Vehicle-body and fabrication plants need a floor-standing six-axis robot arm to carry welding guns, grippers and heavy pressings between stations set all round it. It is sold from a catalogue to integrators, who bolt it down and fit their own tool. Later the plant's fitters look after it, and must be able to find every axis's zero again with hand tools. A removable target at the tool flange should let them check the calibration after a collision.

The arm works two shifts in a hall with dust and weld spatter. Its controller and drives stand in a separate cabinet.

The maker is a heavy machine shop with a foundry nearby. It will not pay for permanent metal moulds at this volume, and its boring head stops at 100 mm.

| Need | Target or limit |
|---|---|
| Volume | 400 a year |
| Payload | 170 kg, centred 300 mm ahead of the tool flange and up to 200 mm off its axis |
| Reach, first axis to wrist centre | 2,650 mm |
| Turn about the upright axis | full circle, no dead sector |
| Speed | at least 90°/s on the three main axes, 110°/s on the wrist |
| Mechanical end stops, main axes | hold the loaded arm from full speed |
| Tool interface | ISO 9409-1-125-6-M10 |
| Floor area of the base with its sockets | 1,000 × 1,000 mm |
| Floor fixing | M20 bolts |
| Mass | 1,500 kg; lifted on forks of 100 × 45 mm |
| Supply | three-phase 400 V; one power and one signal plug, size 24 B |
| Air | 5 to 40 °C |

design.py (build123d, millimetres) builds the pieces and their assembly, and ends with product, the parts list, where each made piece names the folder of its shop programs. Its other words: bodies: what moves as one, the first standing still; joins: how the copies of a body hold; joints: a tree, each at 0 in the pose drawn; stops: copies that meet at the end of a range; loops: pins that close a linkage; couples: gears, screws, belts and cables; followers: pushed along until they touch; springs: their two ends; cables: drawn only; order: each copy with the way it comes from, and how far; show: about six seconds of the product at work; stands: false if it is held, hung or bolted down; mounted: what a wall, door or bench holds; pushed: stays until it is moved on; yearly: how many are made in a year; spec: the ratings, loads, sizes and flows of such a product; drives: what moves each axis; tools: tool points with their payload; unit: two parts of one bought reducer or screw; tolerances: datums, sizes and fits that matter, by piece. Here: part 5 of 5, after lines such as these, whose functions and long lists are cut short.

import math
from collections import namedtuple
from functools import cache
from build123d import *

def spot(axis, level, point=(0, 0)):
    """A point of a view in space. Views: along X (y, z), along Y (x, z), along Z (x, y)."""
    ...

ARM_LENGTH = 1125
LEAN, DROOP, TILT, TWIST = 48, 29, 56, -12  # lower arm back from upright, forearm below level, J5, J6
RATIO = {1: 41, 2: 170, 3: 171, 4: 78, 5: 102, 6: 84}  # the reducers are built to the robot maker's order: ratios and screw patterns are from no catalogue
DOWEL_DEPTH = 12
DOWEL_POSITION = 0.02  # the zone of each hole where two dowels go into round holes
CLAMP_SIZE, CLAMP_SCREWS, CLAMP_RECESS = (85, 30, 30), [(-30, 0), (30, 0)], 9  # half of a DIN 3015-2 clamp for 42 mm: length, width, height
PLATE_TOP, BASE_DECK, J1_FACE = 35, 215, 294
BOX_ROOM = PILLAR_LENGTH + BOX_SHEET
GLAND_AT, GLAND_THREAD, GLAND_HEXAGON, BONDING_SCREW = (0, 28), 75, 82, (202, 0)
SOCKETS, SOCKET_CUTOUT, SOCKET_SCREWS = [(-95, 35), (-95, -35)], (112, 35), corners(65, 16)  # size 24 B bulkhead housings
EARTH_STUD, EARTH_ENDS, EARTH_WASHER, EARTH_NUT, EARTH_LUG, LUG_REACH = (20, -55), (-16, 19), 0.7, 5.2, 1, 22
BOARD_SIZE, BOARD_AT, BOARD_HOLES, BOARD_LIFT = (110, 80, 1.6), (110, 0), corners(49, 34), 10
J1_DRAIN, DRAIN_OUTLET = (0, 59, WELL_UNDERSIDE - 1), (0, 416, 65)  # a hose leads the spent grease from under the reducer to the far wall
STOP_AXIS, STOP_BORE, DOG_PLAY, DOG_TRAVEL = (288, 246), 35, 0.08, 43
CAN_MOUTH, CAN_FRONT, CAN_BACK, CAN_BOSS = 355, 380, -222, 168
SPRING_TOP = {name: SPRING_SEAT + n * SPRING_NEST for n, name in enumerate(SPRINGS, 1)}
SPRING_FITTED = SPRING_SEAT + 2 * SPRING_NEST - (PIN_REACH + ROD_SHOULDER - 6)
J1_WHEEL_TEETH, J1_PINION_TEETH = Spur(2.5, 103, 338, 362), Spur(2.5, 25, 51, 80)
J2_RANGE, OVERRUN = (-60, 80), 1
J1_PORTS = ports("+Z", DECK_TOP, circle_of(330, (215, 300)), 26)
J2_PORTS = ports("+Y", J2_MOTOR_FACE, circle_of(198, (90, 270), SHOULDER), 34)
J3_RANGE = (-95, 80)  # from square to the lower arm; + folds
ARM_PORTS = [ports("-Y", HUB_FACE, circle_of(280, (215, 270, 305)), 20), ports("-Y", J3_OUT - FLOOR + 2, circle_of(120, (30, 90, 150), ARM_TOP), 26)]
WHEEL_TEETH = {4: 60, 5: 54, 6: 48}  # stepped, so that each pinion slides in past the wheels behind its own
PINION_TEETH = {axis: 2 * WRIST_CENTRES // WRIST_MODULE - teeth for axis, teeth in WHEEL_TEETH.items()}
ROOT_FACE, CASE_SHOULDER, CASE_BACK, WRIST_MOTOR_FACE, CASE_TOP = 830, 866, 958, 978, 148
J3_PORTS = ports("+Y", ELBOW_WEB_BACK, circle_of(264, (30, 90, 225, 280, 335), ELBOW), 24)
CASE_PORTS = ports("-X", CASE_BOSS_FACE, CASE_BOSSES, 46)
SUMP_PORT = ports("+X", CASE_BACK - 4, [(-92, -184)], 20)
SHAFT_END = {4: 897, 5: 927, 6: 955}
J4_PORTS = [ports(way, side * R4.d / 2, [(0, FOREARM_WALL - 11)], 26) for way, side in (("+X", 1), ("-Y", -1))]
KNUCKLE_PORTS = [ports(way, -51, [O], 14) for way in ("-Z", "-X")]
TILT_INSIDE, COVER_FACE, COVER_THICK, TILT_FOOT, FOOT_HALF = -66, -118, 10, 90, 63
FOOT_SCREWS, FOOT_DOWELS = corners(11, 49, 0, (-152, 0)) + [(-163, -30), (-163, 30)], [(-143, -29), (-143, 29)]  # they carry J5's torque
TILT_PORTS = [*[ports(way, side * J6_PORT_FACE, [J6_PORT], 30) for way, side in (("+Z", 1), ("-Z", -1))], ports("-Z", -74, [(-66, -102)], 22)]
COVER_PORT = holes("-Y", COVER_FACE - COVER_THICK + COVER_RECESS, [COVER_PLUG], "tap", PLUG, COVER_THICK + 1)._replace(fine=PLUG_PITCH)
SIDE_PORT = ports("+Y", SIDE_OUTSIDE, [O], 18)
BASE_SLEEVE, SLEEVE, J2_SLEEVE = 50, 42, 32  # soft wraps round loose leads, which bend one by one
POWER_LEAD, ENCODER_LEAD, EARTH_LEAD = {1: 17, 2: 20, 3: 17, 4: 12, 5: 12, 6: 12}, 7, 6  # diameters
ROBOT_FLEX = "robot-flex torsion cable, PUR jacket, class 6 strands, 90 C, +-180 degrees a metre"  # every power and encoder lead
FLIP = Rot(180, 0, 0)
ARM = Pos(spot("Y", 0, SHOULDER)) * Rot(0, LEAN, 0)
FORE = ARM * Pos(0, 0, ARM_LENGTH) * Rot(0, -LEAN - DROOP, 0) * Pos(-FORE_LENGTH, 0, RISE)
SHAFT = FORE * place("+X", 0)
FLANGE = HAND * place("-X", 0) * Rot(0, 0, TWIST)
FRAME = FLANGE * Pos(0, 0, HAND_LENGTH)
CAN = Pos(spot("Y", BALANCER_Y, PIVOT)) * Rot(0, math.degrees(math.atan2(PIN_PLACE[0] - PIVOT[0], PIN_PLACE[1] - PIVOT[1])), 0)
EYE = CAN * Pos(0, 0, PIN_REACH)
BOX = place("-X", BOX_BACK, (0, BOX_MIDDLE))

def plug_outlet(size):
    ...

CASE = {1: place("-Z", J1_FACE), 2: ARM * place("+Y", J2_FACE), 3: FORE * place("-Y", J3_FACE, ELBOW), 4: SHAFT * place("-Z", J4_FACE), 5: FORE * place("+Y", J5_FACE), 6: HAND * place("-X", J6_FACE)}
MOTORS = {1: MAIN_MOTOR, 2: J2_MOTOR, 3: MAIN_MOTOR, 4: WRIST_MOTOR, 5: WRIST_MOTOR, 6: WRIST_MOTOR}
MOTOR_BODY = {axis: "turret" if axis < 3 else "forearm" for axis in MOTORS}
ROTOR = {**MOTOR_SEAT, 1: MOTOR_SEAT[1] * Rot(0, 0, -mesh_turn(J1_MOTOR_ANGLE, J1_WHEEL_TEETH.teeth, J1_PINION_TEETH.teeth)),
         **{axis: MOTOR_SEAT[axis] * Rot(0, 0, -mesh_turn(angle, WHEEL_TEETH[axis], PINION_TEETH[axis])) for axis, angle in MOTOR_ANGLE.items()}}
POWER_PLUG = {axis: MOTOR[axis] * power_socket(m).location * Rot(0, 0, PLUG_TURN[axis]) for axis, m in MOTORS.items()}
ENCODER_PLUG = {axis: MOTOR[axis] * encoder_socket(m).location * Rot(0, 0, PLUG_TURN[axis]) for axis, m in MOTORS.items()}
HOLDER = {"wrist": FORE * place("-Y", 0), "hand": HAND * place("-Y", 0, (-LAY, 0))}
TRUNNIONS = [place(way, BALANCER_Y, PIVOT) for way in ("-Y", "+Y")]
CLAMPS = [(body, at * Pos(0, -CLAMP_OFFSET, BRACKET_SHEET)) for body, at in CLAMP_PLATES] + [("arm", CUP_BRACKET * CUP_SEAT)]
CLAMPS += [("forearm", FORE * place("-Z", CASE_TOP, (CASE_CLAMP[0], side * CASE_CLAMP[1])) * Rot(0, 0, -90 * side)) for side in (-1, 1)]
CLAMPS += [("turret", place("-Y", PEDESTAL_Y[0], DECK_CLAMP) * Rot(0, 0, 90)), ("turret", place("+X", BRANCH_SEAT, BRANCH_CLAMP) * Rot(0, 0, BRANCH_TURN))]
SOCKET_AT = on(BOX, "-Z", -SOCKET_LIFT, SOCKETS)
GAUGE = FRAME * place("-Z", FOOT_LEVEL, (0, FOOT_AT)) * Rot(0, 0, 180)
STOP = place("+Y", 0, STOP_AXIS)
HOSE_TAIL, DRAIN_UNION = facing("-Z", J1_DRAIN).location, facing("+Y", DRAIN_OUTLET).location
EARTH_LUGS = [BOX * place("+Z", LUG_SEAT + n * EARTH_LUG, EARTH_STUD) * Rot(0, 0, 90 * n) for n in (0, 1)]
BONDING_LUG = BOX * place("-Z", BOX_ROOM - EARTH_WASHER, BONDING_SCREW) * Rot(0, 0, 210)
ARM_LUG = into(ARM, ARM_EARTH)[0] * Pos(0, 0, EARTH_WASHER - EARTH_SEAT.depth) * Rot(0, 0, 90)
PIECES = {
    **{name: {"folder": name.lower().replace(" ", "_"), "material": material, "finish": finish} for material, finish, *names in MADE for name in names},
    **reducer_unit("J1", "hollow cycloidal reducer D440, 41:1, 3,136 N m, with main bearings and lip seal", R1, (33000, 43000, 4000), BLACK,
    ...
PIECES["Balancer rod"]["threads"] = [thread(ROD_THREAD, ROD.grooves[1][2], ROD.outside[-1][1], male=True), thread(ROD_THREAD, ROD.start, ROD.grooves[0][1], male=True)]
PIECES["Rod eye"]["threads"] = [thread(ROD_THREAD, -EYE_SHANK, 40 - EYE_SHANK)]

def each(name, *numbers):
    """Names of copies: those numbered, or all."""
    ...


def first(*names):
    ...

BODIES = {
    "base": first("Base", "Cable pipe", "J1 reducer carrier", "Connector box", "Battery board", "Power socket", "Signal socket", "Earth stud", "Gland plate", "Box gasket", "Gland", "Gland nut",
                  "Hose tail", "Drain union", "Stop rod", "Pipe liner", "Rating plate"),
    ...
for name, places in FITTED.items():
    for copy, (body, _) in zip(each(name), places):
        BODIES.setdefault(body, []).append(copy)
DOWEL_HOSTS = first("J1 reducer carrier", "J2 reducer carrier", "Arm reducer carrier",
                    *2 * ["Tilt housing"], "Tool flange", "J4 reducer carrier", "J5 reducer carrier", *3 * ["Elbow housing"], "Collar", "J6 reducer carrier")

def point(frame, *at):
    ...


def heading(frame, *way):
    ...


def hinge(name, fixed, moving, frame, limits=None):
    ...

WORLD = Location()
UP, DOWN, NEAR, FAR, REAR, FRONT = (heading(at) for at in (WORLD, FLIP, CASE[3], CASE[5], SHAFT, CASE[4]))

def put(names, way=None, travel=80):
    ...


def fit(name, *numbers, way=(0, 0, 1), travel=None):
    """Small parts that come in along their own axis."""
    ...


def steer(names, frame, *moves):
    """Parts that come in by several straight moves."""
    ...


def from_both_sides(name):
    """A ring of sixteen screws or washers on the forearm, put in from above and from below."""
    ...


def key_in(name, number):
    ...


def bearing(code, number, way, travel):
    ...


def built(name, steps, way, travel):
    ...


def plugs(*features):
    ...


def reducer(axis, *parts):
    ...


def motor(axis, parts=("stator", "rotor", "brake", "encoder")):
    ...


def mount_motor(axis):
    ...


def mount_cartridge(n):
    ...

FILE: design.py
def mount_clamp(n):
    return [fit("Clamp half", 2 * n - 1), fit("Clamp half", 2 * n, way=(0, 0, -1)), fit("Clamp screw", 2 * n - 1, 2 * n)]


OUT, BACK, TOOL = heading(CAN), heading(CAN, 0, 0, -1), heading(FLANGE)
BALANCER_STEPS = [
    put(first("Balancer lid")),
    *built("guide", [put(first("Rod guide")), put(first("Rod bush"), BACK, 100), put(first("Rod wiper"), OUT), fit("Grease nipple", 2)], OUT, 100), fit("Guide screw"),
    *built("rod", [put(first("Rod eye")), *[fit(name, n) for name in ("Needle bearing", "Snap ring", "Eye seal") for n in (1, 2)], put(first("Balancer rod"), BACK, 50)], OUT, 500),
    # a press with a guide tube pushes the plate home against 20 kN while the nut goes on; the eye then rests on the guide
    put(first("Inner spring"), BACK, 450), put(first("Outer spring"), BACK, 450), put(first("Spring plate"), BACK), put(first("Rod nut"), BACK),
    put(first("Balancer can"), BACK, 500), fit("Lid screw"), put(first("Balancer cap"), BACK), fit("Cap screw"),
    *[step for n in (1, 2) for step in built(f"jack screw {n}", [put(each("Jack screw", n)), put(each("Jack nut", n), OUT)], BACK, 70)],
    *[put(each("Pivot bearing inner ring", n) + each("Pivot bearing outer ring", n), way) for n, way in ((1, NEAR), (2, FAR))],
]
SHAFT_STEPS = [
    put(first("J5 shaft")), put(first("Neck sleeve"), FRONT, 230), put(first("Neck seal"), FRONT, 70), bearing("6007", 1, FRONT, 60), key_in("Key 6x14", 1), put(first("Hollow mitre gear"), FRONT, 50), fit("Circlip 35", 1),
    put(first("J6 shaft"), FRONT, 960), bearing("6802", 2, FRONT, 120), put(first("Bearing spacer"), FRONT, 120), bearing("6902", 1, FRONT, 40),
    put(first("J6 oil seal"), REAR, 50), bearing("6802", 1, REAR, 50), put(first("Mitre shim"), FRONT, 30),
    steer(each("Key 5x12", 5), SHAFT, (5, 0, 0), (0, 0, -30)), put(each("Left-hand mitre gear", 1), FRONT, 30), fit("Washer M5", 5), fit("End screw M5", 5),
]
FRAME_STEPS = [put(first("Frame plate")), put(each("Frame leg", 1, 2), TOOL), put(first("Frame rung"), heading(FRAME, 0, 1, 0)),
               put(first("Frame foot"), TOOL), put(first("Gauge block"), heading(GAUGE), 30), fit("Gauge screw")]
STUD_STEPS = [put(first("Earth stud")), fit("Earth nut", 1), fit("Earth washer", 1, way=(0, 0, -1)), fit("Earth washer", 3), fit("Earth nut", 3)]
BOX_STEPS = [put(first("Connector box")), fit("Standoff", way=(0, 0, -1)), put(first("Battery board"), heading(BOX)), fit("Board screw"), *built("earth stud", STUD_STEPS, heading(SOCKET_AT[0]), 40),
             fit("Bonded seal M6", 5), fit("Earth nut", 2), fit("Earth lug", 1), fit("Earth lug", 2), fit("Earth washer", 4), fit("Earth nut", 4), fit("Socket gasket"),
             put(first("Power socket", "Signal socket"), heading(SOCKET_AT[0])), fit("Bonded seal M4"), fit("Socket screw"), fit("Socket nut")]
GLAND_STEPS = [put(first("Gland plate")), put(first("Gland"), heading(BOX)), put(first("Gland nut", "Box gasket"), heading(SOCKET_AT[0]))]
# Each carrier takes its dowel on the bench, its back on the anvil, so that the press loads none of the reducer's bearings
ORDER = [
    # J1 is built, and its reducer changed, on a stand that leaves the base open from below
    {"group": "J1", "steps": [
        put(first("Turret")), fit("Seal 394"),
        *built("J1 reducer", [put(reducer(1)), put(first("J1 wheel"), UP), fit("J1 wheel screw"), fit("Dowel 12", 1)], DOWN, 120), fit("J1 case screw"),
        *built("base", [put(first("Base")), fit("Seal 95", 3, travel=140), put(first("Cable pipe"), UP, 140), fit("Pipe screw"), put(each("Seal 160", 1), UP, 230),
                        put(first("Hose tail"), DOWN, 180), put(first("Drain union"), FAR), *built("dog", [put(first("Stop dog")), fit("Crush tube", 1), fit("Crush tube", 2)], UP, 100),
                        put(first("Stop rod"), FAR, 340), fit("Stop rod screw")], DOWN, 260), fit("J1 carrier screw")]},
    put(["@J1"]), put(first("Pipe seal"), UP), put(first("Pipe liner"), UP), *plugs(J1_PORTS), fit("Clamp plate", 1), fit("Bracket screw", 1, 2),
    *mount_clamp(1), *mount_clamp(6), *mount_clamp(7), *mount_motor(1),  # the clamps are closed round the harness before the motor and the lower arm cover them
    # J2
    fit("Seal 216", way=(0, 0, -1), travel=60), fit("Buffer", 1), fit("Buffer", 2), *plugs(J2_PORTS),
    *built("lower arm", [put(first("Lower arm")), *plugs(*ARM_PORTS), fit("Seal 328", travel=170),
                         *built("J2 reducer", [put(reducer(2, "case", "carrier")), fit("Dowel 12", 2)], FAR, 200), fit("J2 case screw")], NEAR, 520),
    fit("J2 carrier screw", travel=190), *mount_motor(2),
    # the balancer is pinned with the arm 12 degrees forward, its length set by the jack screws, which are then backed off and locked
    {"group": "balancer", "steps": BALANCER_STEPS}, steer(["@balancer"], CAN, (0, 0, -200), (40, 0, 0), (0, 0, -600)),
    fit("Trunnion pin", 1, travel=90), fit("Trunnion screw", 1, 2, 3, 4), fit("Trunnion pin", 2, travel=90), fit("Trunnion screw", 5, 6, 7, 8),
    put(first("Rod pin"), NEAR, 200), fit("Rod pin screw"), fit("Grease nipple", 1),
    # J3
    *built("elbow", [put(first("Elbow housing")), fit("Seal 284"), *built("J3 reducer", [put(reducer(3, "case", "carrier")), fit("Dowel 12", 3)], NEAR, 160), fit("J3 case screw"), fit("Seal 160", 2),
                     fit("Buffer", 3), fit("Buffer", 4), *plugs(J3_PORTS, CASE_PORTS, SUMP_PORT)], FAR, 200),
    fit("J3 carrier screw"), *mount_motor(3),
    # forearm, J4 and the three shafts
    fit("Dowel 8", 3, way=(0, 0, -1)), fit("Seal 130"),
    *built("forearm", [put(first("Forearm")), put(first("J4 oil seal"), REAR, 40), bearing("6011", 1, REAR, 40), put(first("J4 shaft"), FRONT, 600), key_in("Key 8x28", 2), put(first("J4 shaft seal"), FRONT, 110),
                       steer(each("Key 8x28", 1), SHAFT, (10, 0, 0), (0, 0, -60)), *plugs(*J4_PORTS)], FRONT, 100),
    *from_both_sides("Root washer"), *from_both_sides("Root screw"),
    fit("Seal 192"), *built("J4 reducer", [put(reducer(4)), fit("Dowel 8", 1)], FRONT, 80), fit("J4 case screw"),
    fit("Seal 95", 1), put(first("Collar"), FRONT), fit("J4 carrier screw"), fit("Dowel 8", 6, way=(0, 0, -1)),
    put(first("J4 wheel"), REAR, 140), fit("Circlip 55", travel=80),
    *built("shafts", SHAFT_STEPS, FRONT, 760), fit("Seal 104", travel=240), fit("Seal 99", travel=240),
    put(first("Wrist body"), FRONT, 260), *from_both_sides("Collar screw"), put(first("J5 oil seal"), REAR, 90), bearing("6807", 1, REAR, 90),
    steer(each("Key 6x14", 2), SHAFT, (7, 0, 0), (0, 0, 100)), put(first("J5 wheel"), REAR), fit("Circlip 35", 2, travel=60), key_in("Key 5x12", 6), put(first("J6 wheel"), REAR), fit("Circlip 15"),
    fit("Dowel 8", 4, 5), put(first("Motor plate"), REAR, 30), fit("Motor plate screw"), *mount_motor(4), *mount_motor(5), *mount_motor(6),
    # J5
    fit("Seal 182"),
    *built("J5 reducer", [put(reducer(5)), key_in("Key 6x14", 3), put(first("Large mitre gear"), NEAR), fit("Washer M8", 4), fit("End screw M8", 4), fit("Dowel 8", 2)], FAR, 120), fit("J5 case screw"),
    *plugs(*KNUCKLE_PORTS), put(first("Tilt housing"), NEAR, 240), put(first("Tilt seal"), NEAR), bearing("6014", 1, NEAR, 60), *mount_cartridge(1), *mount_cartridge(2),
    fit("Dowel 12", 4, 5), fit("Seal 95", 2), put(first("Side plate"), FAR), fit("J5 carrier screw"), fit("Side plate screw"),
    fit("Side gear", 1, travel=50), fit("Side gear", 2, travel=50), fit("Washer M5", 2, 4), fit("End screw M5", 2, 4), put(first("Wrist cover"), NEAR), fit("Cover screw"),
    *plugs(*TILT_PORTS, SIDE_PORT, COVER_PORT),
    # J6
    fit("Seal 138"),
    *built("J6 reducer", [put(reducer(6)), key_in("Key 5x12", 7), fit("Left-hand mitre gear", 2, way=(0, 0, -1)), fit("Washer M5", 6), fit("End screw M5", 6), fit("Dowel 6")], TOOL, 90), fit("J6 case screw"),
    fit("Seal 70"), *built("tool flange", [put(first("Tool flange")), put(first("End cap"), heading(FLANGE, 0, 0, -1))], TOOL, 80), fit("J6 carrier screw"),
    # zero marks, harness fittings, connector box and calibration frame
    put(first("Fixed zero block", "Moving zero block"), NEAR), fit("Zero block screw"), put(first("Zero plate"), heading(FORE)), fit("Zero plate screw"),
    fit("Clamp plate", 2), fit("Bracket screw", 3, 4), put(first("Cup bracket"), NEAR), fit("Bracket screw", 5, 6), put(each("Case plate"), heading(FORE)), fit("Bracket screw", 7, 8, 9, 10),
    *[step for n in range(2, 6) for step in mount_clamp(n)],
    fit("Earth washer", 5), fit("Earth lug", 4), fit("Earth screw"),
    *built("gland plate", GLAND_STEPS, heading(SOCKET_AT[0]), 100), fit("Earth washer", 2), fit("Earth lug", 3), fit("Bonding screw"),
    fit("Box pillar"), *built("connector box", BOX_STEPS, heading(SOCKET_AT[0]), 100), fit("Bonded seal M6", 1, 2, 3, 4), fit("Box screw"), put(first("Rating plate"), NEAR),
    fit("Dowel 10"), *built("calibration frame", FRAME_STEPS, TOOL, 30), fit("Frame screw"),
]


# ---------------------------------------------------------------- harness
def via(body, frame, at, way):
    return [body, point(frame, *at), heading(frame, *way)]


def through_clamp(n, sense=1):
    body, at = CLAMPS[n]
    return [via(body, at, (0, sense * v, CLAMP_SIZE[2]), (0, sense, 0)) for v in (-CLAMP_SIZE[1] / 2, CLAMP_SIZE[1] / 2)]


def run(start, leave, guides, arrive, end, frame=WORLD, share=0.5):
    """A smooth run that leaves one end and meets the other squarely. So large a share of it moves with its start."""
    head, tail = Vector(start[1]), Vector(end[1])
    curve = Bezier(head, head + Vector(start[2]) * leave, *[Vector(point(frame, *at)) for at in guides], tail - Vector(end[2]) * arrive, tail)
    count = max(round(curve.length / 32), 8)
    return [start, *[via(start[0] if k < share * count else end[0], WORLD, curve @ (k / count), curve % (k / count)) for k in range(1, count)], end]


def into_plug(axis, plug, size):
    return via(MOTOR_BODY[axis], plug[axis], plug_outlet(size), (-1, 0, 0))


def from_branch_clamp(u, w):
    return via("turret", CLAMPS[6][1], (u, CLAMP_SIZE[1] / 2, CLAMP_SIZE[2] + w), (0, 1, 0))

def at_lug(body, lug, sense):
    return via(body, lug, (LUG_REACH, 0, 3), (sense, 0, 0))


AT_FRONT, AT_HUB, AT_CUP, AT_NEAR, AT_FAR, AT_DECK, AT_BRANCH = (through_clamp(n, 1 if n else -1) for n in range(len(CLAMPS)))
AT_GLAND = [via("base", BOX, (*GLAND_AT, BOX_ROOM + z), (0, 0, 1)) for z in (-9, 48)]
PIPE_MOUTH, UNDER_J2_MOTOR = via("turret", WORLD, (2, -5, 400), (-0.46, 0, 1)), via("turret", WORLD, (-432, 380, 500), (-0.2, 0.1, 1))
UNDER_CUP, ON_J3_AXIS = via("arm", ARM, (0, -230, 960), (0, 0, 1)), via("arm", ARM, (0, -398, ARM_LENGTH), (0, -1, 0))
ON_J1_AXIS = via("base", WORLD, (0, 0, 210), (0, 0, 1))
RISER = [
    # Under the base the harness lies in a slack loop, which gives the leads the free length to twist with J1
    AT_GLAND[0], *run(AT_GLAND[1], 245, [(120, -405, -60), (350, 150, 60), (190, -1010, 105), (-535, -180, 160), (-160, -50, -125)], 150, ON_J1_AXIS)[:-1],
    *run(ON_J1_AXIS, 80, [(12, 0, 300)], 58, PIPE_MOUTH, share=0),
]
TRUNK = [
    *run(PIPE_MOUTH, 48, [], 50, AT_DECK[0]),
    *run(AT_DECK[1], 102, [(-248, 20, 386), (-332, -46, 410), (-328, 34, 440)], 112, AT_FRONT[0]),
    # The loop at J2 is about 900 long, which lets it open to R125 and more as the arm unfolds. Folded up, the innermost lead keeps over three of its diameters
    *run(AT_FRONT[1], 200, [(-450, -520, 110), (-945, -750, 745), (-280, -110, 735), (-500, -525, 495)], 180, AT_HUB[0], share=0.66),
    AT_HUB[1], via("arm", ARM, (-25, -215, 200), (0, -0.1, 1)), *run(UNDER_CUP, 38, [], 37, AT_CUP[0]),
    # The loop at J3 leaves the cup along the joint's axis and swings round it with the forearm. It stands out far enough to keep R140
    *run(AT_CUP[1], 40, [], 40, ON_J3_AXIS)[:-1],
    *run(ON_J3_AXIS, 210, [(-170, -710, 815), (-160, -255, 695), (-205, -340, 1035), (-100, -255, 795), (-155, -100, 1105)], 180, AT_NEAR[0], ARM, share=0),
    *run(AT_NEAR[1], 115, [(665, -120, 225), (635, 110, 130)], 90, AT_FAR[0], FORE),
    AT_FAR[1], via("forearm", FORE, (930, 184, 112), (1, 0, -0.2)),
]
TURRET_BRANCH = [*run(PIPE_MOUTH, 54, [], 60, AT_BRANCH[0]), AT_BRANCH[1]]
J2_BRANCH = run(from_branch_clamp(3, -4), 130, [(-35, 335, 510), (-220, 315, 360)], 130, UNDER_J2_MOTOR)
# where each motor's two leads leave their sleeve, and the points they pass
BRANCHES = {
    2: [UNDER_J2_MOTOR],
    3: [via("forearm", FORE, (930, 194, 102), (1, 0.3, -0.6))],
    4: [via("forearm", FORE, (930, 178, 100), (1, 0, -0.6))],
    5: [via("forearm", FORE, (930, 176, 117), (1, 0, 0))],
    6: [via("forearm", FORE, (930, 194, 119), (1, 0.1, 0)), via("forearm", FORE, (1180, 205, 20), (1, 0, -0.3)), via("forearm", FORE, (1290, 60, -20), (0, -1, 0))],
}
POWER_WAYS = {1: run(from_branch_clamp(-2, 11), 40, [(-60, 160, 534), (-44, 150, 508)], 62, into_plug(1, POWER_PLUG, 40)),
              **{axis: [*way, into_plug(axis, POWER_PLUG, 40 if axis < 4 else 23)] for axis, way in BRANCHES.items()}}
ENCODER_WAYS = {1: [from_branch_clamp(-15, 2), into_plug(1, ENCODER_PLUG, 17)],
                **{axis: [*[[body, [x, y, z + 8], towards] for body, (x, y, z), towards in way], into_plug(axis, ENCODER_PLUG, 17)] for axis, way in BRANCHES.items()}}
# Both earth leads in the box are bowed like its other leads, so that it comes off its pillars and swings aside while they stay connected
EARTH_WAYS = [
    run(at_lug("base", EARTH_LUGS[1], 1), 48, [(96, -20, 36), (138, 82, 8), (4, 136, 14)], 44, via("base", BOX, (GLAND_AT[0] + 6, GLAND_AT[1] + 14, BOX_ROOM - 9), (0, 0, 1)), BOX),
    run(at_lug("base", EARTH_LUGS[0], 1), 62, [(54, -54, 132), (74, 110, 40)], 40, at_lug("base", BONDING_LUG, -1), BOX),
    run(via("arm", CLAMPS[1][1], (14, CLAMP_SIZE[1] / 2, CLAMP_SIZE[2]), (0, 1, 0)), 40, [], 42, at_lug("arm", ARM_LUG, -1)),
]


def box_lead(d, start, turn, towards, aside):
    """Single cores on their way to the gland, in a bow that lets the box be drawn back and swung aside."""
    return {"d": d, "finish": "black rubber", "through": [via("base", BOX, start, (0, 0, 1)), via("base", BOX, turn, towards), via("base", BOX, (GLAND_AT[0] + aside[0], GLAND_AT[1] + aside[1], BOX_ROOM - 9), (0, 0, 1))]}


def close_dowels(axis, level, points):
    """Reamed holes that are held to their places, as both pieces take round dowels."""
    return [{"at": list(spot(axis, level, at)), "size": "H7", "position": DOWEL_POSITION} for at in points]


product = {
    "name": "Heavy six-axis floor arm, 170 kg, 2,650 mm, with calibration frame",
    "yearly": 400,
    "pieces": PIECES,
    "bodies": BODIES,
    # Threadlocker holds the rod in its eye and every screw but the earth screws. Flange sealant lies under the motor plate and the wrist cover. Neither film is drawn
    "joins": [
        ["Rod bush-1", "Rod guide-1", "press"], ["Box gasket-1", "Gland plate-1", "glue"], ["Rating plate-1", "Connector box-1", "glue"], ["Pipe liner-1", "Cable pipe-1", "press"],
        *[[tube, "Stop dog-1", "glue"] for tube in each("Crush tube")],
        # the seals' rubber jackets are 0.3 over size and are drawn as fitted
        *[[*first(seal, host), "press"] for seal, host in (("Pipe seal", "Turret"), ("J4 shaft seal", "Forearm"), ("Tilt seal", "Tilt housing"), ("Rod wiper", "Rod guide"), ("End cap", "Tool flange"),
                                                            ("J4 oil seal", "Forearm"), ("J5 oil seal", "J4 shaft"), ("J6 oil seal", "J5 shaft"), ("Neck seal", "Neck sleeve"))],
        *[[copy, "Rod eye-1", "press"] for copy in each("Needle bearing") + each("Eye seal")],
        *[[copy, "Balancer can-1", "press"] for copy in each("Pivot bearing outer ring")],
        *[[copy, host, "press"] for copy, host in zip(each("Dowel 12") + each("Dowel 10") + each("Dowel 8") + each("Dowel 6"), DOWEL_HOSTS)],
        *[[copy, "Connector box-1", "press"] for copy in each("Standoff")],
        *[[f"Bearing {code} outer ring-1", f"{host}-1", "glue"]  # retaining compound, which lets go when warmed
          for code, host in (("6014", "Tilt housing"), ("6007", "Neck sleeve"), ("6011", "Forearm"), ("6807", "J4 shaft"), ("6902", "J5 shaft"), ("6802", "J5 shaft"))],
        *[[copy, host, "glue"] for copy, host in zip(each("Bearing 6002 outer ring"), each("Cartridge", 1, 1, 2, 2))],
        ["Bearing 6802 outer ring-2", "J5 shaft-1", "glue"],
        # the small hubs of the J6 train are bonded as well as keyed, so that reversing torque cannot fret them
        *[[hub, shaft, "glue"] for hub, shaft in zip(each("Side gear") + each("Small mitre gear") + each("Left-hand mitre gear") + first("J6 wheel"),
                                                     2 * each("Cross shaft") + first("J6 shaft", "J6 reducer input", "J6 shaft"))],
        *[[copy, "Rod eye-1", "snap"] for copy in each("Snap ring")],
        ["Circlip 55-1", "J4 shaft-1", "snap"], ["Circlip 35-1", "J5 shaft-1", "snap"], ["Circlip 35-2", "J5 shaft-1", "snap"], ["Circlip 15-1", "J6 shaft-1", "snap"],
        *[[leg, other, "weld"] for leg in each("Frame leg", 1, 2) for other in first("Frame plate", "Frame rung", "Frame foot")],  # MIG fillets
    ],
    # The controller sets the ranges. The dog stops J1 just beyond either end; buffers beyond both ends of J2 and J3 catch a slow overrun.
    "joints": [
        hinge("J1", "base", "turret", Pos(0, 0, J1_FACE - 30), (-180, 180)),
        hinge("J2", "turret", "arm", CASE[2] * FLIP, [end + LEAN for end in J2_RANGE]),
        hinge("J3", "arm", "forearm", CASE[3], [end - LEAN - DROOP for end in J3_RANGE]),
        hinge("J4", "forearm", "wrist", CASE[4], (-360, 360)),
        hinge("J5", "wrist", "hand", CASE[5] * FLIP, (-125 - TILT, 125 - TILT)),
        hinge("J6", "hand", "flange", CASE[6], (-360 - TWIST, 360 - TWIST)),
        {"name": "stop dog", "type": "slide", "on": "base", "moves": "dog", "at": point(STOP, 0, 0, 0), "axis": heading(STOP), "range": [-DOG_TRAVEL, DOG_TRAVEL]},
        hinge("balancer swing", "turret", "can", TRUNNIONS[0]),
        {"name": "balancer stroke", "type": "slide", "on": "can", "moves": "rod", "at": point(CAN, 0, 0, CAN_MOUTH), "axis": OUT},  # the rod pin sets its stroke: 148 mm
        hinge("J1 input", "turret", "J1 input", Pos(0, 0, J1_FACE)),
        *[hinge(f"J{axis} rotor", MOTOR_BODY[axis], f"J{axis} rotor", ROTOR[axis] * FLIP) for axis in MOTORS],
        hinge("J4 shaft", "forearm", "J4 shaft", SHAFT * Pos(0, 0, ROOT_FACE)),
        hinge("J5 shaft", "forearm", "J5 shaft", SHAFT * Pos(0, 0, SHAFT_END[4] - 3)),
        hinge("J6 shaft", "forearm", "J6 shaft", SHAFT * Pos(0, 0, SHAFT_END[5] - 2)),
        hinge("J5 input", "wrist", "J5 input", CASE[5]),
        hinge("cross shaft", "hand", "cross shaft", HOLDER["wrist"] * Pos(0, 0, 84)),  # its bearings are in the wrist body, on J5's axis
        hinge("lay shaft", "hand", "lay shaft", HOLDER["hand"] * Pos(0, 0, 84)),
        hinge("J6 input", "hand", "J6 input", CASE[6]),
    ],
    "stops": [{"joint": "stop dog", "at": side * DOG_TRAVEL, "between": [tube, "Base-1"]} for side, tube in zip((-1, 1), each("Crush tube"))],
    "followers": [{"joint": "stop dog", "between": first("Stop dog", "Turret"), "pushed": True}],
    "loops": [{"between": ["rod", "arm"], "at": point(EYE, 0, 0, 0), "axis": NEAR}],
    # The wrist's axes are coupled: on top of these ratios the J5 and J6 shafts turn once with each turn of J4, and the J6 shaft once with each turn of J5.
    "couples": [
        {"follows": "J1 input", "drive": "J1", "ratio": RATIO[1], "between": first("J1 reducer input", "J1 reducer carrier"), "unit": True},
        {"follows": "J1 rotor", "drive": "J1 input", "ratio": -J1_WHEEL_TEETH.teeth / J1_PINION_TEETH.teeth, "between": first("J1 pinion", "J1 wheel")},
        *[{"follows": f"J{axis} rotor", "drive": f"J{axis}", "ratio": RATIO[axis], "between": reducer(axis, "input gear", output), "unit": True} for axis, output in ((2, "case"), (3, "carrier"))],
        *[{"follows": follower, "drive": f"J{axis}", "ratio": RATIO[axis] * sense, "between": first(f"J{axis} reducer input", f"J{axis} reducer carrier"), "unit": True}
          for axis, follower, sense in ((4, "J4 shaft", -1), (5, "J5 input", -1), (6, "J6 input", 1))],
        {"follows": "J5 shaft", "drive": "J5 input", "ratio": -1, "between": first("Hollow mitre gear", "Large mitre gear")},
        {"follows": "lay shaft", "drive": "J6 input", "ratio": -1, "between": each("Small mitre gear", 2) + each("Left-hand mitre gear", 2)},
        {"follows": "cross shaft", "drive": "lay shaft", "ratio": -1, "between": each("Side gear", 1, 2)},
        {"follows": "J6 shaft", "drive": "cross shaft", "ratio": -1, "between": first("Left-hand mitre gear", "Small mitre gear")},
        *[{"follows": f"J{axis} rotor", "drive": f"J{axis} shaft", "ratio": -WHEEL_TEETH[axis] / PINION_TEETH[axis], "between": first(f"J{axis} pinion", f"J{axis} wheel")} for axis in (4, 5, 6)],
    ],
    # 21.4 kN at the dead centre, 12 degrees forward; 38 kN and 6.8 kN m with the arm right back; 36.5 kN and 6.5 kN m right forward.
    # With 170 kg 300 mm off the flange they leave J2 5.9 kN m at most. The bars, peened and preset, see 650 MPa at most.
    "springs": [{"copy": f"{name}-1", "from": ["can", point(CAN, 0, 0, top)], "to": ["rod", point(CAN, 0, 0, top - SPRING_FITTED)]} for name, top in SPRING_TOP.items()],
    # the lesser of what the reducer bears and motor torque x ratio x efficiency (0.8 on the arm, 0.75 through the wrist); speeds at 3,000 rpm.
    # J2's peak is held down by its drive's current limit. The J6 motor turns with J4 as well as with J5
    "drives": [{"joint": f"J{axis}", "by": motor(axis, ("stator", "rotor")), "rated": rated, "peak": peak, "speed": speed, "brake": True, **({"with": f"J{axis - 1}"} if axis > 4 else {})}
               for axis, rated, peak, speed in ((1, 3136, 7840, 105), (2, 6350, 11900, 105), (3, 4780, 11900, 105), (4, 1176, 2940, 130), (5, 1180, 2950, 130), (6, 600, 1500, 205))],
    "tools": [{"on": "Tool flange-1", "at": point(FRAME, 0, 0, 0), "payload_kg": 170}],
    # The cabinet, left out, holds the six drives, the 24 V supply and the two-channel stop circuit, which cuts the drives and drops the brakes.
    # Drives, 3 x 400 V: J1 and J3 21 A (52 A peak), 4 x 6 mm2; J2 26 A (52 A peak), 4 x 10 mm2; J4 to J6 8 A (20 A peak), 4 x 1.5 mm2; power socket, sleeve, each motor's power plug.
    # All are 90 C torsion cables. With six circuits in one sleeve at 40 C they carry 22.8, 31 and 10 A (IEC 60364-5-52, method B2).
    # Brakes, 24 V, 1.5 A each, one output each: a pair in the same leads. Winding thermistors: a pair in the encoder leads.
    # Encoders, 5 V, 0.2 A each, serial: signal socket, sleeve, each motor's encoder plug. Turn counters, 3.6 V, 0.1 mA each: battery board, sleeve, the same plugs.
    # Earth: stud on the connector box; a 10 mm2 lead to a lug on the base's bonding screw, another up the sleeve to a lug on the lower arm's hub, and a core in each motor's lead.
    # Each lug lies on a toothed washer, and its screw sits in an unpainted thread.
    # The cabinet's fuses and the drives' current limits guard the leads; the thermistors trip the drives.
    "cables": [
        *[{"name": f"sleeve round leads of {ROBOT_FLEX}", "d": d, "finish": "#c9cbd0 plastic", "through": way}
          for d, way in ((BASE_SLEEVE, RISER), (SLEEVE, TRUNK), (SLEEVE, TURRET_BRANCH), (J2_SLEEVE, J2_BRANCH))],
        *[{"name": f"J{axis} power lead, {ROBOT_FLEX}", "d": POWER_LEAD[axis], "finish": "black rubber", "through": way} for axis, way in POWER_WAYS.items()],
        *[{"name": f"J{axis} encoder lead, {ROBOT_FLEX}", "d": ENCODER_LEAD, "finish": "black rubber", "through": way} for axis, way in ENCODER_WAYS.items()],
        box_lead(14, (*SOCKETS[0], 20), (-60, -40, 52), (1, 0, 0), (-10, 0)),
        box_lead(10, (*SOCKETS[1], 20), (40, -40, 42), (0.6, 1, 0), (4, -12)),
        box_lead(4, (BOARD_AT[0] - 42, 0, 20), (120, 45, 52), (0, 1, 0), (14, 2)),
        *[{"d": EARTH_LEAD, "finish": "green plastic", "through": way} for way in EARTH_WAYS],
        {"d": 12, "finish": "black rubber", "through": [via("base", HOSE_TAIL, (0, 0, 20), (0, 0, 1)), via("base", WORLD, (0, 150, DRAIN_OUTLET[2]), (0, 1, 0)), via("base", DRAIN_UNION, (0, 0, -26), (0, 0, 1))]},  # J1's drain hose
    ],
    "tolerances": {name: {"features": close_dowels("Y", TILT_FOOT + side * DOWEL_DEPTH / 2, FOOT_DOWELS)} for name, side in (("Tilt housing", -1), ("Side plate", 1))},
    "order": ORDER,
    "show": [
        {"move": {"J2": 48, "J3": -72, "J5": -56}, "seconds": 1.4},
        {"move": {"J1": 60, "J2": 85, "J3": -85, "J5": 5, "J6": 90}, "seconds": 1.4},
        {"move": {"J1": 10, "J2": 50, "J3": -110, "J4": 120, "J5": -110, "J6": -120}, "seconds": 1.4},
        {"move": {"J1": -50, "J2": 75, "J3": -80, "J4": 0, "J5": 10, "J6": 60}, "seconds": 1.4},
        {"move": {"J1": 0, "J2": 0, "J3": 0, "J5": 0, "J6": 0}, "seconds": 1.4},
    ],
    "stands": False,
    "mounted": ["Base-1"],
    "spec": {"grams": 1106000, "volts": 400, "mates": [["Tool flange-1", "PCD 125"]]},
}
